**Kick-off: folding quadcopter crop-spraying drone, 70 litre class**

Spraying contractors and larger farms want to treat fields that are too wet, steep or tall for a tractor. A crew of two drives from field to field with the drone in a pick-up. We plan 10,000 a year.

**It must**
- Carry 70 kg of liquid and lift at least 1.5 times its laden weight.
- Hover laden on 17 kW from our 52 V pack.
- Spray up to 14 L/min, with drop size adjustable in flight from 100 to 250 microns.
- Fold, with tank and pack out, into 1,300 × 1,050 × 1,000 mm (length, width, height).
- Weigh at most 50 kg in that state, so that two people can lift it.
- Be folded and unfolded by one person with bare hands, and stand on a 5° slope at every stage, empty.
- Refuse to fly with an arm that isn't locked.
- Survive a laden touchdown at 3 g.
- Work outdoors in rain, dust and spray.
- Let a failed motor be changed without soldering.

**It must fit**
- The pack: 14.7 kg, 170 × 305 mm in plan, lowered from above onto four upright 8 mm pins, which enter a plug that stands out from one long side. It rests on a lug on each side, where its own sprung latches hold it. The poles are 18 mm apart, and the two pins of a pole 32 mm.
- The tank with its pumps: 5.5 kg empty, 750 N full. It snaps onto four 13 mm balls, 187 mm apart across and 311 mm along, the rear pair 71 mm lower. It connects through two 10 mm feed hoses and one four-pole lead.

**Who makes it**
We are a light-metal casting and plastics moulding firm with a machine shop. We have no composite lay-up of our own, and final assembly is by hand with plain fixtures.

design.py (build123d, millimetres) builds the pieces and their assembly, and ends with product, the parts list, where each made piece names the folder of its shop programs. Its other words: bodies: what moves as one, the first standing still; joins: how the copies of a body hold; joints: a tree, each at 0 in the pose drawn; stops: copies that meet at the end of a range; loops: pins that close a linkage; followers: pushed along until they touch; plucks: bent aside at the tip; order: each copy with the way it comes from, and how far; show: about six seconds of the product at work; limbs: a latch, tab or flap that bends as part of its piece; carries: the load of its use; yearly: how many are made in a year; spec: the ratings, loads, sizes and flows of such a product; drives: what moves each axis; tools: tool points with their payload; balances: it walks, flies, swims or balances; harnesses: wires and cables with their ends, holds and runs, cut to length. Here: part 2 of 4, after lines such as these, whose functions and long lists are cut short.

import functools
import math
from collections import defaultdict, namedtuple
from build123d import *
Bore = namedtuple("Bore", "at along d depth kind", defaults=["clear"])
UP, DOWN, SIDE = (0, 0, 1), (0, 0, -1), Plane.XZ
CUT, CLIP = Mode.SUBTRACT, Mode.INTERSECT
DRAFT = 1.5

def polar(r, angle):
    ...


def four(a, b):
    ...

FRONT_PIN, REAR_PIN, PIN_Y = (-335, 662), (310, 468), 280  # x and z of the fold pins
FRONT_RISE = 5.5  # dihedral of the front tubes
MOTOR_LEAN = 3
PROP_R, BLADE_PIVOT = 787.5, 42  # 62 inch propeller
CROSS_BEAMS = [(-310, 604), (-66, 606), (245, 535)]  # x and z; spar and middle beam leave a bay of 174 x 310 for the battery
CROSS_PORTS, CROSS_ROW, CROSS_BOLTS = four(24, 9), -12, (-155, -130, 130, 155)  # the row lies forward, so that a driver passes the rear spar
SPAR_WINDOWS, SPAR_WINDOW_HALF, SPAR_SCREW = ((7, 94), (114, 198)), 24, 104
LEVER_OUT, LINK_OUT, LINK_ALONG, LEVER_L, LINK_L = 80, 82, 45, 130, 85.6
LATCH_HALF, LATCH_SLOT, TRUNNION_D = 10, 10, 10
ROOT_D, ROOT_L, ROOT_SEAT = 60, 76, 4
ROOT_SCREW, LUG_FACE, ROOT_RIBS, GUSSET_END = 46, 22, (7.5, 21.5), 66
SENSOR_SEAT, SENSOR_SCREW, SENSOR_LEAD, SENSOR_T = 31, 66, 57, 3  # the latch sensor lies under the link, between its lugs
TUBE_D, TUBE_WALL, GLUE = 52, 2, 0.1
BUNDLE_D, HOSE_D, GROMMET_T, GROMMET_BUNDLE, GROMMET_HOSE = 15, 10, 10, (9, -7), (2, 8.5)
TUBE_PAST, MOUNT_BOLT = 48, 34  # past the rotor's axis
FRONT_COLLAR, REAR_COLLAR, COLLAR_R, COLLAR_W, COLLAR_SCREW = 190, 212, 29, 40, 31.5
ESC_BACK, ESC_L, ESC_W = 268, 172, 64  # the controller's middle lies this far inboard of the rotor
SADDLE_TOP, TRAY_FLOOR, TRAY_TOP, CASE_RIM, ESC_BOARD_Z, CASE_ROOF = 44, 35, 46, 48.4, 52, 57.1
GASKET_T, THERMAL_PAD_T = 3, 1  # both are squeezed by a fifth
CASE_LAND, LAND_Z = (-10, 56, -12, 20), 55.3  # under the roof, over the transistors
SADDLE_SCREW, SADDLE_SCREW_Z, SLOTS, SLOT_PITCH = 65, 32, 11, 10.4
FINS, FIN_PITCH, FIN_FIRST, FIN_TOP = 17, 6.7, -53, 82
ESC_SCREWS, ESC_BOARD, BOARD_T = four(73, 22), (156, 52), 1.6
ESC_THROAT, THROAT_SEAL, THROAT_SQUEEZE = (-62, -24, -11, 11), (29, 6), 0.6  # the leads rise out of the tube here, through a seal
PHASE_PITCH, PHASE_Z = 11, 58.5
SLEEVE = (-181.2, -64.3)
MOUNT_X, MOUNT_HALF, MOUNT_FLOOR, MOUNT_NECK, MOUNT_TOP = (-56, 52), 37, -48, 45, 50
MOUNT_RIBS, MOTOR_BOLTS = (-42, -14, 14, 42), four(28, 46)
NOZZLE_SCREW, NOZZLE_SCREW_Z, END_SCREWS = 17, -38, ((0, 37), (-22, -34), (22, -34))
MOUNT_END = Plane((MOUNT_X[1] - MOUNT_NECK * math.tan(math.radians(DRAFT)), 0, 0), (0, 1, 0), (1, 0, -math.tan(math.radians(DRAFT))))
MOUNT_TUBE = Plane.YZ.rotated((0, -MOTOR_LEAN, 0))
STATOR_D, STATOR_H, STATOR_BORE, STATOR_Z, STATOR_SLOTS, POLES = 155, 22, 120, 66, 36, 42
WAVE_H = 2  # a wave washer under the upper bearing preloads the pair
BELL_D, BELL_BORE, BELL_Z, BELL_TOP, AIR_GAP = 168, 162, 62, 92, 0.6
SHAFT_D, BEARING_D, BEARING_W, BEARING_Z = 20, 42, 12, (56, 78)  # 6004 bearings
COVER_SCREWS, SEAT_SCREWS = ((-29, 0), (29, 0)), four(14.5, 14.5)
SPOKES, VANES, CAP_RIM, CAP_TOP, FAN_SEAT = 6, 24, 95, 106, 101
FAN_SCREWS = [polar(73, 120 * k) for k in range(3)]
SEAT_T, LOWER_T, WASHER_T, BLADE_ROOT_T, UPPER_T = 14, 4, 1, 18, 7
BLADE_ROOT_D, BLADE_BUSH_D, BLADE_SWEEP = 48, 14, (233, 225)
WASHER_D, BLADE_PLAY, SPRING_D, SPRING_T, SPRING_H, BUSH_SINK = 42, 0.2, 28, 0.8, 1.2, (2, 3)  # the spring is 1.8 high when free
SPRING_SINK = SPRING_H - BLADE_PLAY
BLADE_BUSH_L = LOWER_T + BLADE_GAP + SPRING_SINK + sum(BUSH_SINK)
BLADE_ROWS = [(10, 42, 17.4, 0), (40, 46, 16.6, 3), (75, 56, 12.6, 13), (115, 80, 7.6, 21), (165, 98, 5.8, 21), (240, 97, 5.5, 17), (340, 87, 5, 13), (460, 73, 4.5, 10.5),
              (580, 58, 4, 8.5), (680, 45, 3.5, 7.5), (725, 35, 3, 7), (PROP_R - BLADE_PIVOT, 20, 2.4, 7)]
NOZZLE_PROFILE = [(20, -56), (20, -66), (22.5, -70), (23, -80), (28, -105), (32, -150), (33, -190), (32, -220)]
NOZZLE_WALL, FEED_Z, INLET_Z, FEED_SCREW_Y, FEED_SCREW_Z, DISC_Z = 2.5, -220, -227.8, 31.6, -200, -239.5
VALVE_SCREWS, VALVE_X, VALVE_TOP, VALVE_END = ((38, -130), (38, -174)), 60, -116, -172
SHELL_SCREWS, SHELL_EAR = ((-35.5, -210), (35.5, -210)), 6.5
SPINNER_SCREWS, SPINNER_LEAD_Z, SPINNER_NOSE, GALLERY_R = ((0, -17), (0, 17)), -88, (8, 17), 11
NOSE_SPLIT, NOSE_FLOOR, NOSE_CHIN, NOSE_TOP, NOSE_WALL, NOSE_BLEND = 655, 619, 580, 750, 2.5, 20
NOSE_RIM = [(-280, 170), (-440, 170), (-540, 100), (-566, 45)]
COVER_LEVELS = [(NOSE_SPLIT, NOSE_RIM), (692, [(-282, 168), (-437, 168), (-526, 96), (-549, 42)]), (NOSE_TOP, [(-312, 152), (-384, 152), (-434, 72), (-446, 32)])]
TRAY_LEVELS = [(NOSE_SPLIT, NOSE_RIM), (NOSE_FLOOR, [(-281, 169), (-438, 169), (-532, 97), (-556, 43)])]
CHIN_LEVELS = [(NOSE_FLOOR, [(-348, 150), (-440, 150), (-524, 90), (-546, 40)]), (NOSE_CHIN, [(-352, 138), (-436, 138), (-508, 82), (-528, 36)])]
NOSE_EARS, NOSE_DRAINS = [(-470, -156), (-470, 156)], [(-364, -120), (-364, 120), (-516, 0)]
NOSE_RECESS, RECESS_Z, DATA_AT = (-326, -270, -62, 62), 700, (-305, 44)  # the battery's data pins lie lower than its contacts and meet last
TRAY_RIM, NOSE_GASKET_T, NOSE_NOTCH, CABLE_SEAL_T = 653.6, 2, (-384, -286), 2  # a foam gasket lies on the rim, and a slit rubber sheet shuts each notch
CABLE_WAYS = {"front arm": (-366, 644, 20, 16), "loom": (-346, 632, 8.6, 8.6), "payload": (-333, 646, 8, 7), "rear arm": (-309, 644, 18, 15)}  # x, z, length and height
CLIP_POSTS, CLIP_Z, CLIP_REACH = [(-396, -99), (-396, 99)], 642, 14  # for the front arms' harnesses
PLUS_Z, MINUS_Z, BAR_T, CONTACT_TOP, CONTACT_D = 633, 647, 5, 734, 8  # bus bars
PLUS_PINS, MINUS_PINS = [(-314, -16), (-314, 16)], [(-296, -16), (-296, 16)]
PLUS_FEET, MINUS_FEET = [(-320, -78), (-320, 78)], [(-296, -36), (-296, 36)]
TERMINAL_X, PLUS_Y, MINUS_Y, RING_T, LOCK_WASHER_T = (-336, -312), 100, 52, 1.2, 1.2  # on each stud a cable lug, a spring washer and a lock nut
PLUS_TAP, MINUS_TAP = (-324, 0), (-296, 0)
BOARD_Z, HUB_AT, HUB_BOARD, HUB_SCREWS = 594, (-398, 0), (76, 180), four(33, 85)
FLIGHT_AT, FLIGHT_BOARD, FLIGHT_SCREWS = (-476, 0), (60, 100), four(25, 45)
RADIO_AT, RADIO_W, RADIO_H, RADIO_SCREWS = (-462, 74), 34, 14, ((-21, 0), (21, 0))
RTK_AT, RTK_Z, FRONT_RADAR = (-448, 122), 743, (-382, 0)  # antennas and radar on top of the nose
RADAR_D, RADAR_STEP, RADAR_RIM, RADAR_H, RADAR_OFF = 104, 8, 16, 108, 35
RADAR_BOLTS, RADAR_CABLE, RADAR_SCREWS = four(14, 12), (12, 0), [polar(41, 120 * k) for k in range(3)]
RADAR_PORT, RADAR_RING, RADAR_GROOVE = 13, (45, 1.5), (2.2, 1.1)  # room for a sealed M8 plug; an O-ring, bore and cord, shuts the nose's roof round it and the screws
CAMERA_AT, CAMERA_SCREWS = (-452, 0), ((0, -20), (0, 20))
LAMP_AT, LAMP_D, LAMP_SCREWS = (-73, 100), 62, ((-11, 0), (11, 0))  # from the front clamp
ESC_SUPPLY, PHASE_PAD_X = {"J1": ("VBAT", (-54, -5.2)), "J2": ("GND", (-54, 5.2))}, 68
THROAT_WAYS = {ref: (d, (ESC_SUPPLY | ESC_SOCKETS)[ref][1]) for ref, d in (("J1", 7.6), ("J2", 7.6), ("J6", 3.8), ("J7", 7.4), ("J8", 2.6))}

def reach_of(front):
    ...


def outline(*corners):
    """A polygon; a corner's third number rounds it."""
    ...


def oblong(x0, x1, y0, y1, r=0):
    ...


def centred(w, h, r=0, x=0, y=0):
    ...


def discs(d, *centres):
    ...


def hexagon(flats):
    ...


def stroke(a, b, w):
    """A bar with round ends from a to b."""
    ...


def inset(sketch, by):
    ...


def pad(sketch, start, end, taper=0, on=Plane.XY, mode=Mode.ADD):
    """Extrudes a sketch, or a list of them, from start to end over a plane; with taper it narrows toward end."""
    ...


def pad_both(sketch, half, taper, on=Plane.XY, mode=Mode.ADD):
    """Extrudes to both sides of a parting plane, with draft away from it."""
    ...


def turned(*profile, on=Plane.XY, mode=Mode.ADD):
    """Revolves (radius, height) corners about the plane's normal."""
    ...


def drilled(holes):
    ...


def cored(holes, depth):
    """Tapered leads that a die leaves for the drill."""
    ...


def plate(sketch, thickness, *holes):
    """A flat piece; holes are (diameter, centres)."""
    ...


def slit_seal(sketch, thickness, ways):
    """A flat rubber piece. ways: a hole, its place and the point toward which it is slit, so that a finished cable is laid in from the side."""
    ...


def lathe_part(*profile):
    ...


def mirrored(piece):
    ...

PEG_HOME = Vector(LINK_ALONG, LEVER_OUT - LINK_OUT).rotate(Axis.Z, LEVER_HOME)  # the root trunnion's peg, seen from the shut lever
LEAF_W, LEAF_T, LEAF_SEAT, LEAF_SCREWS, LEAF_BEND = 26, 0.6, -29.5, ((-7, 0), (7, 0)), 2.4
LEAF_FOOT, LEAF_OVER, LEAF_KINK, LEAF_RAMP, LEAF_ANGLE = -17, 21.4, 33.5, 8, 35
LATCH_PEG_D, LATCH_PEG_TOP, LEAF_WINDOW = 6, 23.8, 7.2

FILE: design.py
def make_safety_catch():
    """A spring leaf on the lever's back. Its window drops over the trunnion's peg when the lever is home; a thumb lifts it off with 10 N."""
    t, r, (along, out), (a, b) = LEAF_T, LEAF_BEND, polar(LEAF_RAMP, LEAF_ANGLE), polar(LEAF_T, LEAF_ANGLE)
    top, kink = LEAF_OVER + t, LEAF_KINK - t * math.tan(math.radians(LEAF_ANGLE / 2))
    with BuildPart() as part:
        pad(outline((LEAF_FOOT, 0), (top, 0, r + t), (top, kink, r), (LEAF_OVER + out + a, LEAF_KINK + along - b), (LEAF_OVER + out, LEAF_KINK + along), (LEAF_OVER, LEAF_KINK, r + t),
                    (LEAF_OVER, t, r), (LEAF_FOOT, t)), -LEAF_W / 2, LEAF_W / 2, on=Plane.YZ)
        pad(discs(3.2, *LEAF_SCREWS), 0, t, mode=CUT)
        pad(discs(LEAF_WINDOW, (0, PEG_HOME.Y - LEAF_SEAT + t)), -LEAF_OVER, -top, on=SIDE, mode=CUT)
    return part.part


LINK_AF, LINK_THREADS, LINK_PAST, LINK_ENDS, LINK_NUT = 8, (28, 16), 5, (5, 6), 15


def make_latch_link():
    """A hexagon rod with M5 at the root and M6 at the lever: each turn sets its length by 0.2. A long nut, which a spanner reaches, locks it."""
    (a, b), end = (d / 2 for d in LINK_ENDS), LINK_L + LINK_PAST
    with BuildPart() as part:
        turned((0, -LINK_PAST), (a - 0.7, -LINK_PAST), (a, 0.7 - LINK_PAST), (a, LINK_L / 2), (b, LINK_L / 2), (b, end - 0.7), (b - 0.7, end), (0, end))
        pad(hexagon(LINK_AF), LINK_THREADS[0] - LINK_PAST, end - LINK_THREADS[1])
    return part.part


TRUNNION_RUN = TRUNNION_D - 0.06


def trunnion_holes(thread):
    return [Bore((TRUNNION_D / 2, 0, 0), (-1, 0, 0), thread, TRUNNION_D + 2, "tap")]


def trunnion_profile(peg):
    """From the foot upward."""
    r, h, p = TRUNNION_RUN / 2, LATCH_HALF, LATCH_PEG_D / 2
    return [(r, -h), (r, h - 0.5), (r - 0.5, h), *([(p, h), (p, LATCH_PEG_TOP - 0.4), (p - 0.4, LATCH_PEG_TOP)] if peg else [])]


def trunnion(thread, peg):
    profile = trunnion_profile(peg)
    with BuildPart() as part:
        turned((0, -LATCH_HALF), *profile, (0, profile[-1][1]), on=Plane.XY.rotated((0, 0, 90)))
        drilled(trunnion_holes(thread))
    return part.part


def make_root_trunnion():
    return trunnion(LINK_ENDS[0], True)


def make_lever_trunnion():
    return trunnion(LINK_ENDS[1], False)


# ================================================================ arm
def arm_tube(front):
    """Roll-wrapped carbon tube, bought cut and drilled."""
    (x0, x1, y0, y1), reach, across = ESC_THROAT, reach_of(front), Plane.YZ.rotated((-45, 0, 0))
    with BuildPart() as part:
        pad(discs(TUBE_D), ROOT_SEAT, reach + TUBE_PAST, on=across)
        pad(discs(TUBE_D - 2 * TUBE_WALL), 0, reach + 60, on=across, mode=CUT)
        pad(oblong(reach - ESC_BACK + x0 - 2.2, reach - ESC_BACK + x1 + 2.2, y0 - 2.2, y1 + 2.2, 8.2), 0, 40, mode=CUT)
        pad(discs(2.8, (ROOT_SCREW, 0)), -40, 40, mode=CUT)
        pad(discs(5, polar(SENSOR_LEAD, -FRONT_RISE * front)), -40, 40, on=SIDE, mode=CUT)
        pad(discs(6.1, (MOUNT_BOLT, 0)), -40, 40, on=Plane(Pos(reach, 0, 0) * Rot(0, MOTOR_LEAN, 0)), mode=CUT)
    return part.part


def make_root_grommet():
    """Grips the harness and the hose in the tube's mouth"""
    return slit_seal(discs(TUBE_D - 2 * TUBE_WALL + 0.2), GROMMET_T, [(discs(d), (x, y), (4 * x, 4 * y)) for d, (x, y) in ((BUNDLE_D, GROMMET_BUNDLE), (HOSE_D, GROMMET_HOSE))])


def throat_seal(*refs):
    """Pressed into the controller's throat round its leads"""
    return slit_seal(inset(oblong(*ESC_THROAT, 6), -THROAT_SQUEEZE), THROAT_SEAL[1], [(discs(d), (x, y), (x, math.copysign(20, y))) for d, (x, y) in map(THROAT_WAYS.get, refs)])


def make_front_throat_seal():
    return throat_seal("J1", "J2", "J6", "J8")


def make_rear_throat_seal():
    return throat_seal(*THROAT_WAYS)


COLLAR_CORES = four(7.8, 29.8)


def make_collar_half():
    """Guards the tube in the clasp. A screw enters one tongue, and the other half's screw bites in the other."""
    half, end = COLLAR_W / 2, COLLAR_SCREW + 5.5
    with BuildPart() as tongues:
        pad(outline((-half, 0), (-13, -end, 8), (13, -end, 8), (half, 0), (13, end, 8), (-13, end, 8)), 0, 24, 1)
        pad(outline((-end - 1, 0), (end + 1, 0), (end + 1, 3), (17, 21.8), (-17, 21.8), (-end - 1, 3)), -half, half, on=Plane.YZ, mode=CLIP)
    with BuildPart() as part:
        turned((0, -half - 1), (COLLAR_R - 1, -half), (COLLAR_R, 0), (COLLAR_R - 1, half), (0, half + 1), on=Plane.YZ)  # crowned, for it lies askew in the clasp
        add(tongues.part)
        pad(centred(100, 100), 0.4, -40, mode=CUT)
        pad([centred(7, 3.6, 1.2, x, y) for x, y in COLLAR_CORES], 0, 7.4, 2, mode=CUT)
        pad(discs(TUBE_D), -30, 30, on=Plane.YZ, mode=CUT)
        pad([discs(3.3, (0, -COLLAR_SCREW)), discs(2.4, (0, COLLAR_SCREW))], 0, 14, 0.6, mode=CUT)
        pad(discs(6.3, (0, -COLLAR_SCREW)), 16, 4, 1, mode=CUT)
    return part.part


def make_saddle():
    r = TUBE_D / 2
    with BuildPart() as part:
        for radius, top, mode in ((r + 2.6, ESC_W / 2, Mode.ADD), (r, ESC_W / 2 - 2.6, CUT)):
            with BuildSketch(Plane.YZ):
                Circle(radius)
                Polygon((-radius, 0), (radius, 0), (top, SADDLE_TOP), (-top, SADDLE_TOP), align=None)
            extrude(amount=ESC_L, both=True, mode=mode)
        pad_both(centred(ESC_L + 1, 200), 40, 1, SIDE, CLIP)
        for s in (-1, 1):
            pad([centred(6.4, 30, 2.4, (k - SLOTS // 2) * SLOT_PITCH, 25) for k in range(SLOTS)], s * 34, s * 22, 2, SIDE, CUT)
            pad(discs(9, (-SADDLE_SCREW, SADDLE_SCREW_Z), (SADDLE_SCREW, SADDLE_SCREW_Z)), s * 30, s * 32, 3, SIDE)
            pad(discs(4.1, (-SADDLE_SCREW, SADDLE_SCREW_Z), (SADDLE_SCREW, SADDLE_SCREW_Z)), s * 32, s * 22, 1, SIDE, CUT)
            pad([oblong(a, b, -30, -22, 2) for a, b in ((-72, -32), (-16, 24))], s * 24, s * 6, 2, SIDE, CUT)  # drain windows
            pad([centred(9, 5, 0, x, SADDLE_TOP) for x in (-SADDLE_SCREW, SADDLE_SCREW)], s * 34, s * 28, 2, SIDE, CUT)
    return part.part


def make_guard_sleeve():
    (x0, x1), r = SLEEVE, TUBE_D / 2
    middle = (x0 + x1) / 2
    with BuildPart() as part:
        turned((r + 0.65, x0), (r + 2.6, x0), (r + 2.6, x1), (r + 0.65, x1), (r + GLUE, middle), on=Plane.YZ)
        for s in (-1, 1):
            for a, b in ((x0 + 6, middle - 4), (middle + 4, x1 - 6)):
                pad(oblong(a, b, 10, 25, 4), s * 30, s * 5, 2, SIDE, CUT)
                pad(oblong(a, b, -25, -17, 3), s * 30, s * 5, 2, SIDE, CUT)
    return part.part


TRAY_SIDE = 28
TRAY_HOLES = [Bore((x, y, SADDLE_SCREW_Z), (0, -math.copysign(1, y), 0), 2.8, 12) for x, y in four(SADDLE_SCREW, TRAY_SIDE)]


def tray_moulding():
    x0, x1, y0, y1 = ESC_THROAT
    with BuildPart() as part:
        pad(centred(ESC_L, ESC_W, 5), TRAY_TOP, SADDLE_TOP, 1)
        pad(centred(ESC_L - 2, 2 * TRAY_SIDE + 0.4, 4), SADDLE_TOP, TRAY_FLOOR, 1)
        for s in (-1, 1):  # feet that stand on the tube
            pad(centred(3, 50, 0, s * (ESC_L / 2 - 4)), TRAY_FLOOR, 14, 1)
        pad(discs(TUBE_D), -ESC_L, ESC_L, on=Plane.YZ, mode=CUT)
        for x, y in four(SADDLE_SCREW, TRAY_SIDE - 5.5):
            pad(centred(6.6, 11, 0, x, y), TRAY_FLOOR, SADDLE_SCREW_Z - 3.3, 1)
        pad(oblong(x0 - 2, x1 + 2, y0 - 2, y1 + 2, 8), TRAY_FLOOR, 21, 0.6)  # spigot in the tube's window
        pad(centred(ESC_L - 6, 2 * TRAY_SIDE - 3.4, 2), TRAY_TOP, TRAY_FLOOR + 2, 1, mode=CUT)
        pad(discs(7, *ESC_SCREWS), TRAY_FLOOR + 2, ESC_BOARD_Z, 0.6)
        pad(oblong(*ESC_THROAT, 6), TRAY_FLOOR + 2, 20, 0.6, mode=CUT)
        pad(discs(3.6, *ESC_SCREWS), TRAY_FLOOR, ESC_BOARD_Z, 0.6, mode=CUT)
    return part.part


def make_controller_tray():
    with BuildPart() as part:
        add(tray_moulding())
        drilled(TRAY_HOLES)
    return part.part


def make_controller_gasket():
    with BuildPart() as part:
        pad(centred(ESC_L, ESC_W, 5), 0, GASKET_T)
        pad(centred(ESC_L - 9, ESC_W - 9, 2), 0, GASKET_T, mode=CUT)
    return part.part


CASE_HOLES = [Bore((x, y, ESC_BOARD_Z + BOARD_T), UP, 3, 7.5, "tap") for x, y in ESC_SCREWS]
HOOD_X, HOOD_HALF, HOOD_TOP = 58, 18, 71.5


def case_casting():
    top = CASE_ROOF + 2.6
    with BuildPart() as part:
        pad(centred(ESC_L, ESC_W, 5), CASE_RIM, top, 2)
        chamfer(part.faces().sort_by(Axis.Z)[-1].edges(), 1.5)
        pad(oblong(HOOD_X, 102, -HOOD_HALF - 2.5, HOOD_HALF + 2.5, 4), CASE_RIM, HOOD_TOP + 2.5, 2)  # hood over the phase leads
        pad(oblong(-82, -60, -17, 17, 4), top, 69, 4)
        pad(oblong(81.6, ESC_L / 2, -HOOD_HALF - 7, HOOD_HALF + 7, 1.5), CASE_RIM, HOOD_TOP + 5.5, 2)  # collar round the hood
        pad(discs(8, *ESC_SCREWS), top, 66, 3)
        pad([centred(2.6, 54, 0, FIN_FIRST + k * FIN_PITCH) for k in range(FINS)], top, FIN_TOP, DRAFT)
        for s in (-1, 1):
            pad(oblong(FIN_FIRST - 2, FIN_FIRST + 7 * FIN_PITCH + 2, s * 25.5, s * 28.5), top, 73, 2)
            pad(outline((s * 18, FIN_TOP + 1), (s * 30, FIN_TOP + 1), (s * 30, FIN_TOP - 8)), -60, HOOD_X - 1, on=Plane.YZ, mode=CUT)
        pad(centred(ESC_L - 6, ESC_W - 6, 2.5), CASE_RIM, CASE_ROOF, 3, mode=CUT)
        pad(oblong(HOOD_X + 2.5, 99.5, -HOOD_HALF, HOOD_HALF, 2), CASE_RIM, HOOD_TOP, 2, mode=CUT)
        pad(oblong(95, 110, 1 - HOOD_HALF, HOOD_HALF - 1), CASE_RIM, 66, 2, mode=CUT)
        pad(oblong(-79.5, -62.5, -14.5, 14.5, 2), CASE_ROOF, 66.5, 4, mode=CUT)
        pad(discs(7, *ESC_SCREWS), CASE_ROOF, ESC_BOARD_Z + BOARD_T, 3)
        pad(oblong(*CASE_LAND, 1), CASE_ROOF, LAND_Z, 3)
    return part.part


def make_controller_case():
    with BuildPart() as part:
        add(case_casting())
        drilled(CASE_HOLES)
    return part.part


def make_lead_grommet():
    lean = (HOOD_TOP - CASE_RIM) * math.tan(math.radians(2))
    return plate(outline((-HOOD_HALF, CASE_RIM), (HOOD_HALF, CASE_RIM), (HOOD_HALF - lean, HOOD_TOP), (lean - HOOD_HALF, HOOD_TOP)), 4, (9.4, [(k * PHASE_PITCH, PHASE_Z) for k in (-1, 0, 1)]))


def make_controller_board():
    return plate(centred(*ESC_BOARD, 2), BOARD_T, (3.2, ESC_SCREWS), (6, [at for _, at in ESC_SUPPLY.values()]))


THUMB_Z, THUMB_L, BOLT_SEAT, BOLT_FOOT = -41, 32, 32.5, -38
GUARD_X, GUARD_HALF, GUARD_WALL, GUARD_SEAT, GUARD_SCREWS = (-98, -65), 19, 2.5, 42.5, ((-77, 46.3), (-69, 46.3))
THUMB_AT = (MOUNT_X[0] + (MOUNT_NECK - THUMB_Z) * math.tan(math.radians(DRAFT)), 0, THUMB_Z)
MOUNT_HOLES = [*[Bore((x, s * 35, NOZZLE_SCREW_Z), (0, -s, 0), 4, 4) for x in (-NOZZLE_SCREW, NOZZLE_SCREW) for s in (-1, 1)],
               *[Bore(MOUNT_END.from_local_coords(p), -MOUNT_END.z_dir, 4, 7.5, "tap") for p in END_SCREWS], Bore(THUMB_AT, (1, 0, 0), 4, 7.5, "tap"),
               *[Bore((x, s * GUARD_HALF, z), (0, -s, 0), 2.4, 8) for x, z in GUARD_SCREWS for s in (-1, 1)],
               Bore((MOUNT_BOLT, 0, BOLT_SEAT), DOWN, 6.1, 8), Bore((MOUNT_BOLT, 0, BOLT_FOOT), UP, 6, 16, "tap")]
MOUNT_SEATS = ((-66, -48), (54, 26))


def tube_height(x):
    return x * math.tan(math.radians(MOTOR_LEAN))


def mount_casting():
    (x0, x1), r = MOUNT_X, TUBE_D / 2 + GLUE
    with BuildPart() as ribs:
        for x in MOUNT_RIBS:
            pad(centred(4.4, 120, 0, x), MOUNT_NECK, -20, 1)
        pad(outline((-54, MOUNT_NECK), (-34, -16), (34, -16), (54, MOUNT_NECK)), -60, 60, on=Plane.YZ, mode=CLIP)
    with BuildPart() as part:
        pad(oblong(x0, x1, -MOUNT_HALF, MOUNT_HALF, 8), MOUNT_NECK, MOUNT_FLOOR, DRAFT)
        fillet(part.faces().sort_by(Axis.Z)[0].edges(), 3)
        pad(centred(128, 114, 30), MOUNT_NECK, MOUNT_TOP + 0.5, 3)
        pad(oblong(-81, -60, -GUARD_HALF, GUARD_HALF), MOUNT_NECK, MOUNT_TOP + 0.5, 1)  # carries the lead guard
        pad(oblong(-GUARD_HALF, GUARD_HALF, GUARD_SEAT - 0.1, MOUNT_NECK + 1), x0 + 2, -80.9, 1, Plane.YZ)
        add(ribs.part)
        frame = MOUNT_HALF + 1.2  # round the sunk panel of each side
        pad(centred(2 * MOUNT_RIBS[-1], 2 * frame), MOUNT_NECK, 34, DRAFT)
        pad([centred(7, 2 * frame, 0, x) for x in MOUNT_RIBS[::3]], MOUNT_NECK, MOUNT_FLOOR + 5, DRAFT)
        turned((0, -64), (r + 3, -64), (r + 4, -58), (r + 7, -52), (0, -52), on=MOUNT_TUBE)
        pad(oblong(x0 + 5.5, x1 - 5.5, 2.4 - MOUNT_HALF, MOUNT_HALF - 2.4, 6), MOUNT_TOP + 0.5, MOUNT_FLOOR + 3, DRAFT, mode=CUT)
        pad(centred(48, 62, 2), MOUNT_FLOOR + 3, MOUNT_FLOOR, 3, mode=CUT)  # takes the nozzle's head, and lets cooling air in
        pad(discs(14, (MOUNT_BOLT, 0)), MOUNT_FLOOR + 3, BOLT_SEAT, 1)  # the cross bolt's boss, and three ribs, lengthen the outer seat
        pad(oblong(MOUNT_BOLT, x1 - 4, -4, 4), MOUNT_FLOOR + 3, BOLT_SEAT, 1)
        pad([oblong(MOUNT_BOLT - 6, x1 - 4, s * 15, s * 20, 1.5) for s in (-1, 1)], MOUNT_FLOOR + 3, BOLT_SEAT - 2, 1)
        pad(discs(8, (MOUNT_BOLT, 0)), MOUNT_FLOOR, BOLT_FOOT, 2, mode=CUT)
        cored(MOUNT_HOLES[-1:], 10)
        for start, end in MOUNT_SEATS:
            pad(discs(TUBE_D - 0.9, (0, tube_height((start + end) / 2))), start, end, 1.5, Plane.YZ, CUT)
    return part.part


def make_motor_mount():
    with BuildPart() as part:
        add(mount_casting())
        pad(centred(200, 200), MOUNT_TOP, MOUNT_TOP + 1, mode=CUT)
        pad(discs(TUBE_D + 2 * GLUE), -70, 60, on=MOUNT_TUBE, mode=CUT)
        pad(discs(6.6, *MOTOR_BOLTS), MOUNT_NECK - 1, MOUNT_TOP, mode=CUT)
        drilled(MOUNT_HOLES)
    return part.part


GUARD_HOLES = [Bore((x, s * (GUARD_HALF + GUARD_WALL), z), (0, -s, 0), 3.2, 3) for x, z in GUARD_SCREWS for s in (-1, 1)]
GUARD_TOP = 61


def guard_moulding():
    """Shields the motor's plugs from below; its comb keeps them from backing out."""
    (x0, x1), half, w = GUARD_X, GUARD_HALF + 0.2, GUARD_WALL
    with BuildPart() as part:
        pad(oblong(x0, x1, -half - w, half + w, 2), GUARD_TOP, GUARD_SEAT - w, 0.6)
        pad(oblong(x0 + w, x1 + 5, -half, half, 1), GUARD_TOP, GUARD_SEAT, 0.6, mode=CUT)
        pad(oblong(-81, x1 + 5, -30, 30), GUARD_TOP, MOUNT_TOP - 0.1, 1, mode=CUT)
        pad([centred(8, 9.6, 0, x0, k * PHASE_PITCH) for k in (-1, 0, 1)], GUARD_TOP, MOUNT_TOP + 0.6, 1, mode=CUT)
    return part.part


def make_lead_guard():
    with BuildPart() as part:
        add(guard_moulding())
        drilled(GUARD_HOLES)
    return part.part


END_CAP_H = 28


def make_end_cap():
    """Closes the tube's end; hose and nozzle lead leave through the notch below."""
    with BuildPart() as part:
        pad(oblong(-28, 28, -41, 42, 6), 0, 2.5, 1)
        pad(oblong(-27, 27, -28, 30, 9), 2.5, END_CAP_H, 5)
        chamfer(part.faces().sort_by(Axis.Z)[-1].edges(), 1.5)
        pad(oblong(-24.9, 24.9, -25.9, 27.9, 7), 0, END_CAP_H - 2.3, 5, mode=CUT)
        pad(oblong(-16, 16, -50, -15), 0, END_CAP_H, 3, mode=CUT)
        pad(discs(4.6, *END_SCREWS), 0, 2.5, 1, mode=CUT)
    return part.part


# ================================================================ motor
BASE_D, BASE_RIM, HUB_BORE = 164, 60, 37
HUB_TOP, STATOR_TOP = BEARING_Z[1] + BEARING_W, STATOR_Z + STATOR_H
DRUM_D, BEARING_SEAT, SLIDING_SEAT = STATOR_BORE - 0.06, BEARING_D - 0.02, BEARING_D + 0.02  # 42 N7 below, 42 G7 above
BASE_HOLES = [*[Bore((x, y, MOUNT_TOP), UP, 6, 13, "tap") for x, y in MOTOR_BOLTS], *[Bore((x, y, MOUNT_TOP), UP, 3, 8, "tap") for x, y in COVER_SCREWS]]


def base_casting():
    z, r = MOUNT_TOP, BASE_D / 2
    with BuildPart() as part:
        turned((18, z), (r, z), (r - 0.4, BASE_RIM), (r - 2.4, BASE_RIM), (r - 2.8, z + 2.5), (62.4, z + 2.5), (62, STATOR_Z + 0.5), (60.9, STATOR_Z + 0.5), (60.4, STATOR_TOP), (57.4, STATOR_TOP),
               (56.6, z + 2.5), (25.4, z + 2.5), (24.4, HUB_TOP), (17.2, HUB_TOP))
        pad([stroke(polar(23, 60 * k), polar(57.5, 60 * k), 3.6) for k in range(SPOKES)], z + 2.5, 78, DRAFT)
        pad([discs(20, *[polar(40, 60 * k + 30) for k in range(SPOKES)]), discs(11, *[polar(71, 180 + 20 * k) for k in range(1, 18)])], z, z + 2.5, 3, mode=CUT)  # cooling air
        pad(discs(12, *MOTOR_BOLTS), z + 2.5, STATOR_Z - 1, 2)
        pad([stroke((0.8 * x, y), (x, y), 8) for x, y in COVER_SCREWS], z + 2.5, 64, 2)
        cored(BASE_HOLES[:4], 13)
        pad(oblong(-90, -64, -18, 18, 2), z, BASE_RIM + 1, 3, mode=CUT)  # way out for the phase leads
    return part.part


def make_stator_base():
    r, loose, z, upper = BEARING_SEAT / 2, SLIDING_SEAT / 2, BEARING_Z[0], BEARING_Z[1] - WAVE_H
    with BuildPart() as part:
        add(base_casting())
        turned((0, 49), (r + 0.3, 49), (r + 0.3, z - 1.5), (r, z - 0.5), (r, z + BEARING_W), (HUB_BORE / 2, z + BEARING_W), (HUB_BORE / 2, upper), (loose, upper), (loose, HUB_TOP - 0.5),
               (loose + 0.5, HUB_TOP), (0, HUB_TOP), mode=CUT)
        turned((DRUM_D / 2, STATOR_Z), (66, STATOR_Z), (66, STATOR_TOP), (DRUM_D / 2 - 0.5, STATOR_TOP), (DRUM_D / 2, STATOR_TOP - 0.5), mode=CUT)
        drilled(BASE_HOLES)
    return part.part


def make_bearing_cover():
    return plate(outline((-44, 0, 7), (0, -31, 24), (44, 0, 7), (0, 31, 24)), 1.5, (3.4, COVER_SCREWS))


def make_rotor_ring():
    r, bore = BELL_D / 2, BELL_BORE / 2
    return lathe_part((bore, BELL_Z), (r, BELL_Z), (r, BELL_TOP - 0.4), (r - 0.4, BELL_TOP), (bore + 0.4, BELL_TOP), (bore, BELL_TOP - 0.4))


CAP_D, CAP_BORE, CAP_SPIGOT, CAP_HUB = 170, 25, 89, 93
CAP_HOLES = [*[Bore((x, y, CAP_TOP), DOWN, 5, 15, "tap") for x, y in SEAT_SCREWS], *[Bore((x, y, FAN_SEAT), DOWN, 3, 8, "tap") for x, y in FAN_SCREWS]]


def cap_casting():
    r, bore = CAP_D / 2, BELL_BORE / 2
    with BuildPart() as spokes:
        pad([stroke(polar(24, 60 * k), polar(79, 60 * k), 6) for k in range(SPOKES)], CAP_RIM, CAP_TOP, 3)
        turned((0, CAP_RIM), (82, CAP_RIM), (80, FAN_SEAT - 1), (66, FAN_SEAT - 1), (28, CAP_TOP - 1), (0, CAP_TOP - 1), mode=CLIP)
    with BuildPart() as part:
        turned((77, CAP_RIM), (r, CAP_RIM), (r - 0.2, BELL_TOP - 0.5), (bore + 0.6, BELL_TOP - 0.5), (bore + 0.4, CAP_SPIGOT), (78, CAP_SPIGOT))
        add(spokes.part)
        turned((11.6, CAP_HUB), (26, CAP_HUB), (26.4, CAP_RIM), (26, CAP_TOP + 0.5), (12.1, CAP_TOP + 0.5))
        pad(discs(9, *FAN_SCREWS), CAP_RIM, FAN_SEAT, 3)
        pad([stroke(polar(19.8, 90 * k - 19), polar(19.8, 90 * k + 19), 6.4) for k in range(4)], CAP_HUB, CAP_TOP - 3, 3, mode=CUT)  # pockets between the screws
        pad(discs(3.7, *SEAT_SCREWS), CAP_TOP + 0.5, CAP_RIM + 1, 1.5, mode=CUT)
    return part.part


def make_bell_cap():
    with BuildPart() as part:
        add(cap_casting())
        pad(discs(60), CAP_TOP, CAP_TOP + 1, mode=CUT)
        pad(discs(CAP_BORE), CAP_HUB, CAP_TOP, mode=CUT)
        turned((BELL_BORE / 2 - 0.03, 88), (90, 88), (90, BELL_TOP), (BELL_BORE / 2 - 0.03, BELL_TOP), mode=CUT)
        drilled(CAP_HOLES)
    return part.part


def make_fan_ring():
    r, under = CAP_D / 2, CAP_TOP - 2.2
    with BuildPart() as part:
        turned((75, under), (r, under), (r - 0.05, CAP_TOP), (75.3, CAP_TOP))
        angles = [360 / VANES * (k + 0.5) for k in range(VANES)]
        pad([oblong(76, r - 0.4, -0.9, 0.9).rotate(Axis.Z, a) for a in angles], under, CAP_RIM, 1)
        pad(discs(8, *FAN_SCREWS), under, CAP_TOP, 2)
        pad(discs(8, *FAN_SCREWS), under, FAN_SEAT, 2)
        pad(discs(3.5, *FAN_SCREWS), FAN_SEAT, CAP_TOP, 1, mode=CUT)
    return part.part


SHAFT_END, SHAFT_HEAD_D, SHAFT_HEAD, SHAFT_BORE, SHAFT_PRESS = 51.5, 30, 3, 10, CAP_BORE + 0.05
JOURNAL_D = SHAFT_D + 0.01  # 20 k6
GROOVE_D, GROOVE_W = 19, 1.3  # DIN 471 20 x 1.2


def make_motor_shaft():
    r, z, top = JOURNAL_D / 2, BEARING_Z[0], CAP_TOP + SHAFT_HEAD
    return lathe_part((SHAFT_BORE / 2, SHAFT_END), (r - 0.6, SHAFT_END), (r, SHAFT_END + 0.6), (r, z - GROOVE_W), (GROOVE_D / 2, z - GROOVE_W), (GROOVE_D / 2, z), (r, z), (r, HUB_TOP),
                      (SHAFT_PRESS / 2 - 0.5, HUB_TOP), (SHAFT_PRESS / 2, HUB_TOP + 0.5), (SHAFT_PRESS / 2, CAP_TOP), (SHAFT_HEAD_D / 2, CAP_TOP), (SHAFT_HEAD_D / 2, top), (SHAFT_BORE / 2, top))


SPACER = (SHAFT_D + 0.2, 25, BEARING_Z[1] - BEARING_Z[0] - BEARING_W)  # between the inner rings


def make_bearing_spacer():
    bore, outside, length = SPACER
    return lathe_part((bore / 2, 0), (outside / 2, 0), (outside / 2, length), (bore / 2 + 0.5, length), (bore / 2, length - 0.5))


def make_stator_stack():
    with BuildPart() as part:
        with BuildSketch():
            Circle(STATOR_D / 2)
            Circle(STATOR_BORE / 2, mode=CUT)
            with PolarLocations(0, STATOR_SLOTS, 180 / STATOR_SLOTS):
                Polygon((64, -3.1), (75.5, -4.1), (76, -1.2), (79, -1.2), (79, 1.2), (76, 1.2), (75.5, 4.1), (64, 3.1), align=None, mode=CUT)
        extrude(amount=STATOR_H)
    return part.part


LEAD_AT = (-80, 55.5)  # where the phase leads plug into the motor


def make_stator_windings():
    with BuildPart() as coil:
        pad(centred(10.4, STATOR_H + 8, 4, 0, STATOR_H / 2), 64.6, 74.8, on=Plane.YZ)
        pad(centred(5.4, STATOR_H, 0, 0, STATOR_H / 2), 60, 80, on=Plane.YZ, mode=CUT)
    with BuildPart() as part:
        with PolarLocations(0, STATOR_SLOTS):
            add(coil.part)
        turned((66, -6), (72, -6), (72, -3), (66, -3))  # the ring of connections
    return part.part


def make_motor_sockets():
    """Three bullet sockets, potted under the ring of connections."""
    with BuildPart() as part:
        pad(oblong(LEAD_AT[0], -65, -17, 17, 1), LEAD_AT[1] - 5 - STATOR_Z, -6)
    return part.part


def make_magnet_ring():
    r = BELL_BORE / 2 - 0.03
    with BuildPart() as part:
        with BuildSketch():
            Circle(r)
            Circle(STATOR_D / 2 + AIR_GAP, mode=CUT)
            with PolarLocations(r - 2.6, POLES):
                Rectangle(4, 1.6, mode=CUT)
        extrude(amount=STATOR_H)
    return part.part


# ================================================================ propeller
PIVOTS = ((0, -BLADE_PIVOT), (0, BLADE_PIVOT))
SEAT_W, SEAT_RECESS, SEAT_SINK = 50, (SHAFT_HEAD_D + 0.05, SHAFT_HEAD + 0.2), (9.5, 7.5)

def seat_forging():
    with BuildPart() as part:
        pad_both(stroke(*PIVOTS, SEAT_W), SEAT_T / 2 + 1, 3, Plane.XY.offset(SEAT_T / 2))
    return part.part


def make_propeller_seat():
    with BuildPart() as part:
        add(seat_forging())
        pad(centred(200, 200), 0, SEAT_T, mode=CLIP)
        pad(discs(SEAT_RECESS[0]), 0, SEAT_RECESS[1], mode=CUT)
        pad(discs(22), 0, SEAT_T, mode=CUT)
        pad(discs(8, *PIVOTS), 0, SEAT_T, mode=CUT)
        pad(discs(BLADE_BUSH_D, *PIVOTS), SEAT_T - BUSH_SINK[0], SEAT_T, mode=CUT)
        pad(discs(5.5, *SEAT_SCREWS), 0, SEAT_T, mode=CUT)
        pad(discs(SEAT_SINK[0], *SEAT_SCREWS), SEAT_T - SEAT_SINK[1], SEAT_T, mode=CUT)
    return part.part


def dog_bone(lobe, waist):
    with BuildSketch() as flat:
        add(discs(lobe, *PIVOTS))
        Rectangle(waist, 2 * BLADE_PIVOT)
        fillet([v for v in flat.vertices() if abs(abs(v.X) - waist / 2) < 0.01], 14)
    return flat.sketch


def make_lower_clamp():
    return plate(dog_bone(50, 34), LOWER_T, (BLADE_BUSH_D, PIVOTS))


UPPER_SINKS = ((SPRING_D + 0.6, SPRING_SINK), (BLADE_BUSH_D, SPRING_SINK + BUSH_SINK[1]))


def upper_forging():
    with BuildPart() as part:
        pad_both(dog_bone(58, 34), 2, 7, Plane.XY.offset(2))
        pad(dog_bone(40, 16), 4, UPPER_T, 20)
    return part.part


def make_upper_clamp():
    with BuildPart() as part:
        add(upper_forging())
        for d, depth in (*UPPER_SINKS, (8.2, UPPER_T)):
            pad(discs(d, *PIVOTS), 0, depth, mode=CUT)
    return part.part


BUSH_RUN = BLADE_BUSH_D - 0.02


def make_blade_bush():
    r, h = BUSH_RUN / 2, BLADE_BUSH_L
    return lathe_part((4.1, 0), (r, 0), (r, h - 0.4), (r - 0.4, h), (4.1, h))


def blade_point(row, u, lift, hand):
    """u runs from the leading edge (0) to the trailing edge (1); lift is 1 on the upper face, -1 on the lower."""
    x, chord, thick, pitch = row
    foil = min(pitch / 7, 1)  # the shank is oval and becomes a cambered foil
    naca = 5 * (0.2969 * math.sqrt(u) - 0.126 * u - 0.3516 * u**2 + 0.2843 * u**3 - 0.1036 * u**4)
    half = thick * (foil * naca + (1 - foil) * math.sqrt(u * (1 - u))) + 0.5 * u
    ahead, up = (0.5 - 0.12 * foil - u) * chord, 0.14 * foil * chord * (u * (1 - u) - 0.2) + lift * half
    (c, s) = polar(1, pitch)
    return Vector(x, hand * (ahead * c - up * s), ahead * s + up * c)


def blade_section(row, hand):
    stations = (1, 0.85, 0.65, 0.45, 0.27, 0.13, 0.04)
    points = [blade_point(row, u, 1, hand) for u in stations] + [blade_point(row, 0, 0, hand)] + [blade_point(row, u, -1, hand) for u in reversed(stations)]
    return Face(Wire([Edge.make_spline(points, parameters=list(range(len(points)))), Edge.make_line(points[-1], points[0])]))


BLADE_HOLES = [Bore((0, 0, BLADE_ROOT_T / 2 + 3), DOWN, BLADE_BUSH_D + 0.1, BLADE_ROOT_T + 4, "ream")]
# Small pins and thin fins of the mould reach into eye and shank from below, so that these cool evenly; they take a sixth of the section
BLADE_PINS, BLADE_PIN_D, BLADE_SKIN = [polar(r, 360 / count * (k + 0.5)) for r, count in ((12.6, 10), (18.6, 16)) for k in range(count)], 3.7, 3.6
BLADE_SLOTS, BLADE_SLOT_W = [(-17.5, 17, 122), (-10.5, 21, 134), (-3.5, 23.5, 144), (3.5, 23.5, 148), (10.5, 21, 148), (17.5, 17, 142), (24.5, 88, 126)], 2.5  # ahead of the axis, from and to


def blade_cores(hand, grow=0):
    half = BLADE_ROOT_T / 2
    with BuildPart() as part:
        pad([stroke((start, hand * ahead), (end, hand * ahead), BLADE_SLOT_W + grow) for ahead, start, end in BLADE_SLOTS], -2 * half, 2 * half, 0.6)
        loft([blade_section(row, hand).moved(Pos(0, 0, grow - BLADE_SKIN)) for row in BLADE_ROWS], mode=CLIP)
        pad([discs(BLADE_PIN_D + grow, *BLADE_PINS), discs(BLADE_BUSH_D - 0.4 + grow)], -half, half - BLADE_SKIN + grow, 0.6)
    return part.part


def blade_moulding(hand):
    with BuildPart() as part:
        loft([blade_section(row, hand) for row in BLADE_ROWS])
        pad_both(discs(BLADE_ROOT_D), BLADE_ROOT_T / 2, 2, Plane.XY.rotated((0, 0, 180)))
        add(blade_cores(hand), mode=CUT)
    return part.part


def blade(hand):
    with BuildPart() as part:
        add(blade_moulding(hand))
        drilled(BLADE_HOLES)
    return part.part


def make_ccw_blade():
    return blade(1)


def make_cw_blade():
    return blade(-1)


# ================================================================ nozzle
NOZZLE_HEAD, NOZZLE_HEAD_X = 30.5, 23.5


@functools.cache
def nozzle_half(screw_hole):
    w, ends = NOZZLE_WALL, ((0, FEED_Z), (0, NOZZLE_PROFILE[0][1]))
    heads = [(x, NOZZLE_SCREW_Z) for x in (-NOZZLE_SCREW, NOZZLE_SCREW)]
    back = Plane.XY.rotated((0, 0, 90))
    with BuildPart() as part:
        turned(*NOZZLE_PROFILE, *ends, on=back)
        pad(centred(200, 600), 0, -50, on=SIDE, mode=CUT)
        pad(oblong(-NOZZLE_HEAD_X, NOZZLE_HEAD_X, -58, -31, 4), 0, NOZZLE_HEAD, 1, SIDE)
        pad(outline((20, -92), (44, -124, 6), (44, -180, 6), (26, -196)), 0, 3.5, 2, SIDE)
        pad(discs(8, *SHELL_SCREWS), 0, SHELL_EAR, 2, SIDE)
        pad(outline((-34, FEED_SCREW_Z - 14), (-FEED_SCREW_Y, FEED_SCREW_Z - 4), (-FEED_SCREW_Y, FEED_SCREW_Z + 4), (-34, FEED_SCREW_Z + 14)), -20, 20, on=Plane.YZ, mode=CUT)  # scoop
        pad(oblong(-21, 21, -55.5, -33.5, 1.5), 0, NOZZLE_HEAD - w, 1, SIDE, CUT)
        turned((0, -50), (NOZZLE_PROFILE[0][0] - w, -50), *[(r - w, z) for r, z in NOZZLE_PROFILE[1:]], ends[0], on=back, mode=CUT)
        for x, z in heads:
            pad(centred(9, 9, 3.4, x + math.copysign(1, x), z + 1), NOZZLE_HEAD - w, NOZZLE_HEAD - 11, 1, SIDE)
        pad(discs(2.9, *heads), NOZZLE_HEAD, NOZZLE_HEAD - 11, 0.6, SIDE, CUT)
        pad(centred(30, 7, 0, 25, SPINNER_LEAD_Z), 0, 3.2, 3, SIDE, CUT)  # way in for the motor's lead
        pad(discs(4.6, *VALVE_SCREWS), 0, 3.5, 1, SIDE, CUT)
        pad(discs(screw_hole, *SHELL_SCREWS), SHELL_EAR, 0, 0.6, SIDE, CUT)
        pad(discs(4.1, (0, FEED_SCREW_Z)), 28, FEED_SCREW_Y, 1, SIDE, CUT)
        pad(oblong(-60, 60, FEED_Z, 0), 0, 40, 0.6, SIDE, CLIP)
    return part.part


def make_left_nozzle_shell():
    return nozzle_half(3.4)


def make_right_nozzle_shell():
    return mirrored(nozzle_half(2.4))


INLET_X = 37
FEED_HOLES = [Bore((INLET_X, 0, INLET_Z), (-1, 0, 0), 10, 12, "tap"), *[Bore((0, s * 29, FEED_SCREW_Z), (0, -s, 0), 2.8, 8.5) for s in (-1, 1)]]


def feed_ring_moulding():
    """The motor stands on its web. A duct leads the liquid to a gallery round the motor's nose, which it cools, and from there it falls on the disc's middle."""
    z, nose, r = FEED_Z, SPINNER_NOSE[0] + 0.03, GALLERY_R
    with BuildPart() as part:
        turned((0, z), (25.6, z), (26, z + 26), (29, z + 26), (29.3, z), (33, z), (32.6, z - 18), (30.4, z - 18), (30, z - 2.5), (r + 2.5, z - 2.5), (r + 2.2, z - 18), (0, z - 18))
        pad([oblong(-3.2, 3.2, s * 21.3, s * 28, 1) for s in (-1, 1)], z, z + 24.5, 0.6)
        pad(oblong(r - 2, INLET_X + 0.1, -7.5, 7.5, 1), z, z - 15.5, 0.6)
        turned((0, z), (nose, z), (nose + 0.05, z - 2.5), (r, z - 2.5), (r + 0.3, z - 18), (0, z - 18), mode=CUT)
        pad(discs(8.6, (0, INLET_Z)), INLET_X + 1, r - 2, 0.8, Plane.YZ, CUT)
        pad(discs(3.5, *SPINNER_SCREWS), z - 2.5, z, 1, mode=CUT)
    return part.part


def make_feed_ring():
    with BuildPart() as part:
        add(feed_ring_moulding())
        drilled(FEED_HOLES)
    return part.part


def d_shape(d):
    with BuildSketch() as flat:
        Circle(d / 2)
        add(oblong(d / 2 - 0.6, d, -d, d), mode=CUT)
    return flat.sketch


DISC_END, DISC_TEETH, DISC_TOOTH, DISC_DRAINS = DISC_Z - 26.5, 48, 1.5, [polar(6.6, 120 * k) for k in range(3)]
DISC_HOLES = [Bore((0, 0, DISC_END), UP, 3.4, 4)]


def disc_moulding():
    """Vanes bring the liquid up to speed, and it leaves by the rim's teeth: drops of 80 microns at 2.4 L/min and 15,000 rpm, of 280 at 8 L/min and 4,500."""
    z = DISC_Z
    with BuildPart() as room:
        turned((0, z), (29, z), (28, z - 14, 8), (19, z - 24.5, 4), (5.4, z - 24.5), (5.2, z - 16), (0, z - 16))
        pad([oblong(12, 32, -0.8, 0.8).rotate(Axis.Z, a) for a in range(15, 360, 30)], z - 25, z - DISC_TOOTH - 0.2, 0.6, mode=CUT)
    with BuildPart() as part:
        turned((0, z), (31, z), (30, z - 15, 10), (20, DISC_END, 6), (0, DISC_END))
        add(room.part, mode=CUT)
        pad([oblong(27, 33, -1.3, 1.3).rotate(Axis.Z, 360 * (k + 0.5) / DISC_TEETH) for k in range(DISC_TEETH)], z, z - DISC_TOOTH, 32, mode=CUT)
        pad(d_shape(6.06), z, z - 24, mode=CUT)
        pad(discs(1.6, *DISC_DRAINS), z - 24, DISC_END, 1, mode=CUT)
    return part.part


def make_spray_disc():
    with BuildPart() as part:
        add(disc_moulding())
        drilled(DISC_HOLES)
    return part.part


def make_spinner_motor():
    with BuildPart() as part:
        r, length = SPINNER_NOSE
        turned((3.05, -length), (r, -length), (r, 0), (21, 0), (21, 50, 3), (0, 50), (0, 30), (3.05, 30))
        pad(discs(3, *SPINNER_SCREWS), 0, 7, mode=CUT)
    return part.part


SPINNER_END = DISC_Z - FEED_Z - 24


def make_spinner_shaft():
    with BuildPart() as part:
        pad(discs(6), DISC_Z - FEED_Z, 30)
        pad(d_shape(6), DISC_Z - FEED_Z, SPINNER_END)
        pad(discs(3), SPINNER_END, SPINNER_END + 8, mode=CUT)
    return part.part


def make_valve():
    with BuildPart() as part:
        turned((0, VALVE_TOP), (8, VALVE_TOP, 1), (8, -128), (10, -130), (10, -160), (7, -162), (7, -165), (8.5, -165), (8.5, VALVE_END, 1), (0, VALVE_END), on=Plane.XY.shift_origin((VALVE_X, 0, 0)))
        pad(discs(20, (VALVE_X + 9, -154)), -14, 20, on=SIDE)  # coil
        pad(oblong(44.5, VALVE_X, -154, -136, 2), -8, 9, on=SIDE)
        pad(oblong(34, 47, -179, -125, 3), 3.5, 9.5, on=SIDE)
        pad(discs(4, *VALVE_SCREWS), 3.5, 9.5, on=SIDE, mode=CUT)
    return part.part


ELBOW_TOP = 16


def make_inlet_elbow():
    out = VALVE_X - INLET_X
    with BuildPart() as part:
        turned((0, -8), (5, -8), (5, 0.1), (7.5, 0.1), (7.5, 6), (6, 6), (6, out), (0, out), on=Plane.YZ)
        turned((0, -8), (7.5, -8, 4), (7.5, 8), (9, 8), (9, ELBOW_TOP, 1), (0, ELBOW_TOP), on=Plane.XY.shift_origin((out, 0, 0)))
        pad(discs(7), -8, out, on=Plane.YZ, mode=CUT)
        pad(discs(8, (out, 0)), -4.5, ELBOW_TOP, mode=CUT)
    return part.part


# ================================================================ nose
def nose_outline(half, wall=0):
    """A half outline mirrored about the middle, with blended corners."""
    corners = [(x, y, NOSE_BLEND if k else 4.5) for k, (x, y) in enumerate(half)]
    shape = outline(*corners, *[(x, -y, r) for x, y, r in reversed(corners)])
    return inset(shape, wall) if wall else shape


def faceted(levels, wall=0, mode=Mode.ADD):
    """Lofts the outlines and rounds the cover's top edge; with wall, the room inside."""
    heights = [z - math.copysign(wall, z - levels[0][0]) * (k > 0) * (1 if k == len(levels) - 1 else 0.4) for k, (z, _) in enumerate(levels)]
    with BuildPart(mode=Mode.PRIVATE) as body:
        loft([nose_outline(half, wall).face().moved(Pos(0, 0, z)) for z, (_, half) in zip(heights, levels)], ruled=True)
        if levels is COVER_LEVELS:
            fillet(body.faces().sort_by(Axis.Z)[-1].edges(), 4 - wall)
    add(body.part, mode=mode)


def nose_body(levels):
    with BuildPart() as part:
        faceted(levels)
    return part.part


def offsets(at, points):
    return [(at[0] + x, at[1] + y) for x, y in points]


BOARD_POSTS = offsets(HUB_AT, HUB_SCREWS) + offsets(FLIGHT_AT, FLIGHT_SCREWS) + offsets(RADIO_AT, RADIO_SCREWS)
RTK_POSTS = [(RTK_AT[0], s * RTK_AT[1]) for s in (-1, 1)]
CAMERA_CABLE = (CAMERA_AT[0] + 11, 0)


def make_nose_tray():
    w, floor, chin = NOSE_WALL, NOSE_FLOOR + NOSE_WALL, NOSE_CHIN + NOSE_WALL
    with BuildPart() as part:
        faceted(TRAY_LEVELS)
        faceted(CHIN_LEVELS)
        for x, y in NOSE_EARS:
            pad(discs(8.4, (x, y)), NOSE_SPLIT, NOSE_SPLIT - 11, 1)
            pad(stroke((x, y), (x + 8, y - math.copysign(5, y)), 9), NOSE_SPLIT, TRAY_RIM - 3, 1)
        faceted(TRAY_LEVELS, w, CUT)
        faceted([(floor, CHIN_LEVELS[0][1]), CHIN_LEVELS[1]], w, CUT)
        pad(oblong(*NOSE_NOTCH, -200, 200), NOSE_SPLIT, floor + 4, 3, mode=CUT)
        pad(centred(1200, 400), TRAY_RIM, NOSE_SPLIT, mode=CUT)
        pad(discs(7, *NOSE_EARS), TRAY_RIM, NOSE_SPLIT, 1)  # the cover is screwed down on these, and squeezes the gasket by 30%
        for centres, z0, z1, d, pilot in ((PLUS_FEET, floor, PLUS_Z, 8, 2.9), (MINUS_FEET, floor, MINUS_Z, 8, 2.9), (CLIP_POSTS, chin, CLIP_Z, 9.4, 2.9), (BOARD_POSTS, chin, BOARD_Z, 6.4, 2.4)):
            pad(discs(d, *centres), z0, z1, 0.6)
            pad(discs(pilot, *centres), z1, max(z0, z1 - 12.5), 0.5, mode=CUT)
        pad(discs(4, *MINUS_FEET), NOSE_FLOOR, MINUS_Z - 15, 0.6, mode=CUT)
        pad(discs(5.4, *CLIP_POSTS), NOSE_CHIN, CLIP_Z - 15, 0.6, mode=CUT)
        pad(discs(2.9, *NOSE_EARS), NOSE_SPLIT, NOSE_SPLIT - 11, 0.5, mode=CUT)
        pad(discs(5.6, *[(CROSS_BEAMS[0][0] + CROSS_ROW, y) for y in CROSS_BOLTS]), floor, NOSE_FLOOR, 1, mode=CUT)
        pad(discs(3.5, *offsets(CAMERA_AT, CAMERA_SCREWS)), chin, NOSE_CHIN, 1, mode=CUT)
        pad([discs(9, CAMERA_CABLE), discs(5, *NOSE_DRAINS)], chin, NOSE_CHIN, 1, mode=CUT)
    return part.part


COVER_HOLES = [Bore((NOSE_RIM[0][0], s * SPAR_SCREW, FRONT_PIN[1]), (-1, 0, 0), 2.4, 12) for s in (-1, 1)]


def cover_moulding():
    w, (x0, x1, y0, y1) = NOSE_WALL, NOSE_RECESS
    with BuildPart() as room:
        faceted(COVER_LEVELS, w)
        pad(oblong(x0 - w, x1 + 20, y0 - w, y1 + w, 8.5), NOSE_TOP, RECESS_Z - w, 2, mode=CUT)
        pad(discs(50 - 2 * w, *RTK_POSTS), 690, RTK_Z - w, 3)
        pad([centred(30, 7, 0, hole.at[0], hole.at[1]) for hole in COVER_HOLES], 722, NOSE_SPLIT + 1, 0.55, mode=CUT)  # ribs for the screws through the spar
    with BuildPart() as part:
        faceted(COVER_LEVELS)
        pad(oblong(x0, x1 + 20, y0, y1, 6), NOSE_TOP, RECESS_Z, 2, mode=CUT)  # room for the battery's plug
        pad(discs(50, *RTK_POSTS), 690, RTK_Z, 3)
        for x, y in NOSE_EARS:
            pad(stroke((x, y), (x + 8, y - math.copysign(5, y)), 9), NOSE_SPLIT, NOSE_SPLIT + 3, 1)
        add(room.part, mode=CUT)
        pad(discs(4, *NOSE_EARS), NOSE_SPLIT, NOSE_SPLIT + 3, 1, mode=CUT)
        pad([discs(CONTACT_D + 0.6, *PLUS_PINS, *MINUS_PINS), discs(10.4, DATA_AT)], RECESS_Z - w, RECESS_Z, 1, mode=CUT)
        pad(discs(10.4, *RTK_POSTS), RTK_Z - w, RTK_Z, 1, mode=CUT)
        pad(discs(4.6, *offsets(FRONT_RADAR, RADAR_BOLTS)), NOSE_TOP - w, NOSE_TOP, 1, mode=CUT)
        pad(discs(RADAR_PORT, (FRONT_RADAR[0] - RADAR_CABLE[0], 0)), NOSE_TOP - w, NOSE_TOP, 1, mode=CUT)
    return part.part


def make_nose_cover():
    with BuildPart() as part:
        add(cover_moulding())
        drilled(COVER_HOLES)
    return part.part


def make_nose_gasket():
    with BuildPart() as part:
        pad([nose_outline(NOSE_RIM), oblong(NOSE_NOTCH[0] - 6, NOSE_NOTCH[1] + 2, -NOSE_RIM[0][1] - CABLE_SEAL_T, NOSE_RIM[0][1] + CABLE_SEAL_T, 1)], 0, NOSE_GASKET_T)
        pad(nose_outline(NOSE_RIM, 4), 0, NOSE_GASKET_T, mode=CUT)
    return part.part


def seal_place(side):
    """On the outside of the tray's wall, with y upward from its rim."""
    lean = math.degrees(math.atan2(NOSE_RIM[0][1] - TRAY_LEVELS[1][1][0][1], NOSE_SPLIT - NOSE_FLOOR))
    return Pos(0, side * NOSE_RIM[0][1], NOSE_SPLIT) * Rot(90 - side * lean, 0, 0) * Pos(0, TRAY_RIM - NOSE_SPLIT, -CABLE_SEAL_T * (side > 0))


def cable_seal(names):
    """Glued over a notch of the tray; the front arm's sleeve slides in it as the arm folds."""
    ways = [(centred(w, h, h / 2 - 0.2), (x, z - TRAY_RIM), (x, 5)) for x, z, w, h in map(CABLE_WAYS.get, names)]
    return slit_seal(oblong(NOSE_NOTCH[0] - 6, NOSE_NOTCH[1] + 2, NOSE_FLOOR + 1 - TRAY_RIM, 0, 1), CABLE_SEAL_T, ways)


def make_left_cable_seal():
    return cable_seal(CABLE_WAYS)


def make_right_cable_seal():
    return cable_seal(("front arm", "loom", "rear arm"))


def make_contact_seal():
    """Keeps rain from running down the contacts to the bus bars"""
    return plate(oblong(-323, -287, -26, 26, 4), 2, (CONTACT_D - 0.5, PLUS_PINS + MINUS_PINS))


PLUS_THREADS = [(x, s * PLUS_Y) for x in TERMINAL_X for s in (-1, 1)] + [PLUS_TAP]
MINUS_THREADS = [(x, s * MINUS_Y) for x in TERMINAL_X for s in (-1, 1)] + [MINUS_TAP]


def bus_bar(half, pins, feet, threads):
    corners = [(x, y, 3) for x, y in half] + [(x, -y, 3) for x, y in reversed(half)]
    return plate(outline(*corners), BAR_T, (6.2, pins), (4.2, feet), (5, threads))


def make_plus_bar():
    return bus_bar([(-304.5, 84), (-302, 90), (-302, 110), (-346, 110), (-346, 90), (-333, 82)], PLUS_PINS, PLUS_FEET, PLUS_THREADS)


def make_minus_bar():
    return bus_bar([(-286, 62), (-346, 62), (-346, 42), (-306, 42)], MINUS_PINS, MINUS_FEET, MINUS_THREADS)


CONTACT_STUD, CONTACT_AF, CONTACT_HEX = 13, 10, 5  # a spanner holds the hexagon while the nut is tightened


def battery_contact(bar_z):
    top, r = CONTACT_TOP - bar_z - BAR_T, CONTACT_D / 2
    with BuildPart() as part:
        turned((0, -CONTACT_STUD), (2.3, -CONTACT_STUD), (3, 0.7 - CONTACT_STUD), (3, 0), (r, 0), (r, top - 1.5), (r - 1.5, top), (0, top))
        pad(hexagon(CONTACT_AF), 0, CONTACT_HEX)
    return part.part


def make_plus_contact():
    return battery_contact(PLUS_Z)


def make_minus_contact():
    return battery_contact(MINUS_Z)


def make_hub_board():
    return plate(centred(*HUB_BOARD, 2), BOARD_T, (3.2, HUB_SCREWS))


def make_flight_board():
    return plate(centred(*FLIGHT_BOARD, 2), BOARD_T, (3.2, FLIGHT_SCREWS))


def make_radar_base():
    r, z, middle, (wide, deep) = RADAR_D / 2, RADAR_STEP, sum(RADAR_RING) / 2, RADAR_GROOVE
    with BuildPart() as part:
        turned((0, 0), (28, 0, 2), (29, z), (r - 0.3, z, 2), (r, RADAR_RIM), (r - 2.2, RADAR_RIM), (r - 2.3, RADAR_RIM + 2), (r - 3.5, RADAR_RIM + 2), (r - 3.7, z + 3), (26.2, z + 3), (25.2, 3), (0, 3))
        pad(discs(4.6, *RADAR_BOLTS), 3, 0, 1, mode=CUT)
        pad(discs(RADAR_PORT, RADAR_CABLE), 3, 0, 1, mode=CUT)
        turned((middle - wide / 2, 0), (middle + wide / 2, 0), (middle + wide / 2 - 0.05, deep), (middle - wide / 2 + 0.05, deep), mode=CUT)
        pad(discs(3.5, *RADAR_SCREWS), z + 3, z, 1, mode=CUT)
    return part.part


def make_radome():
    r = RADAR_D / 2
    return lathe_part((r, RADAR_RIM), (r - 2, RADAR_H, 14), (0, RADAR_H), (0, RADAR_H - 2.1), (r - 4.1, RADAR_H - 2.1, 12), (r - 2.1, RADAR_RIM))


def make_radar_module():
    z = RADAR_STEP + 3
    with BuildPart() as part:
        pad(discs(8, *RADAR_SCREWS), z, z + 14)
        pad(discs(47), 3, z + 14)
        pad(discs(90), z + 14, z + 24)
        pad(discs(4, *RADAR_BOLTS), 3, 12, mode=CUT)
        pad(centred(56, 56, 6), z + 24, z + 84)
        pad(discs(3, *RADAR_SCREWS), z, z + 8, mode=CUT)
    return part.part


def make_rtk_antenna():
    return lathe_part((0, -9), (5, -9), (5, 0), (21, 0), (20, 34, 5), (0, 34))


def make_link_antenna():
    with BuildPart() as part:
        turned((0, -8), (3, -8), (3, 0), (6.5, 0), (6.5, 18, 3), (0, 18))
        turned((0, 0), (4.5, 0), (4.5, 64, 3), (0, 64), on=Plane((0, 0, 10), z_dir=(1, 0, 0)))
    return part.part


def make_camera():
    with BuildPart() as part:
        pad(outline((-24, 0), (22, 0), (22, -44, 6), (4, -52, 6), (-24, -22, 6)), -28, 28, on=SIDE)
        turned((0, 0), (13, 0), (12, 10), (9, 10), (0, 12), on=Plane((-7, 0, -34), z_dir=(-30, 0, -28)))
        pad(discs(3, *CAMERA_SCREWS), 0, -8, mode=CUT)
    return part.part


def make_lamp():
    with BuildPart() as part:
        turned((0, 0), (LAMP_D / 2, 0, 6), (LAMP_D / 2, 34, 6), (0, 34))
        turned((0, 0), (15, 0), (15, 33), (12, 33), (0, 35), on=Plane((0, 0, 17), z_dir=(1, 0, 0)))
        pad(discs(4, *LAMP_SCREWS), 0, 8, mode=CUT)
    return part.part


CELL_STUD = (0, 49, 18)
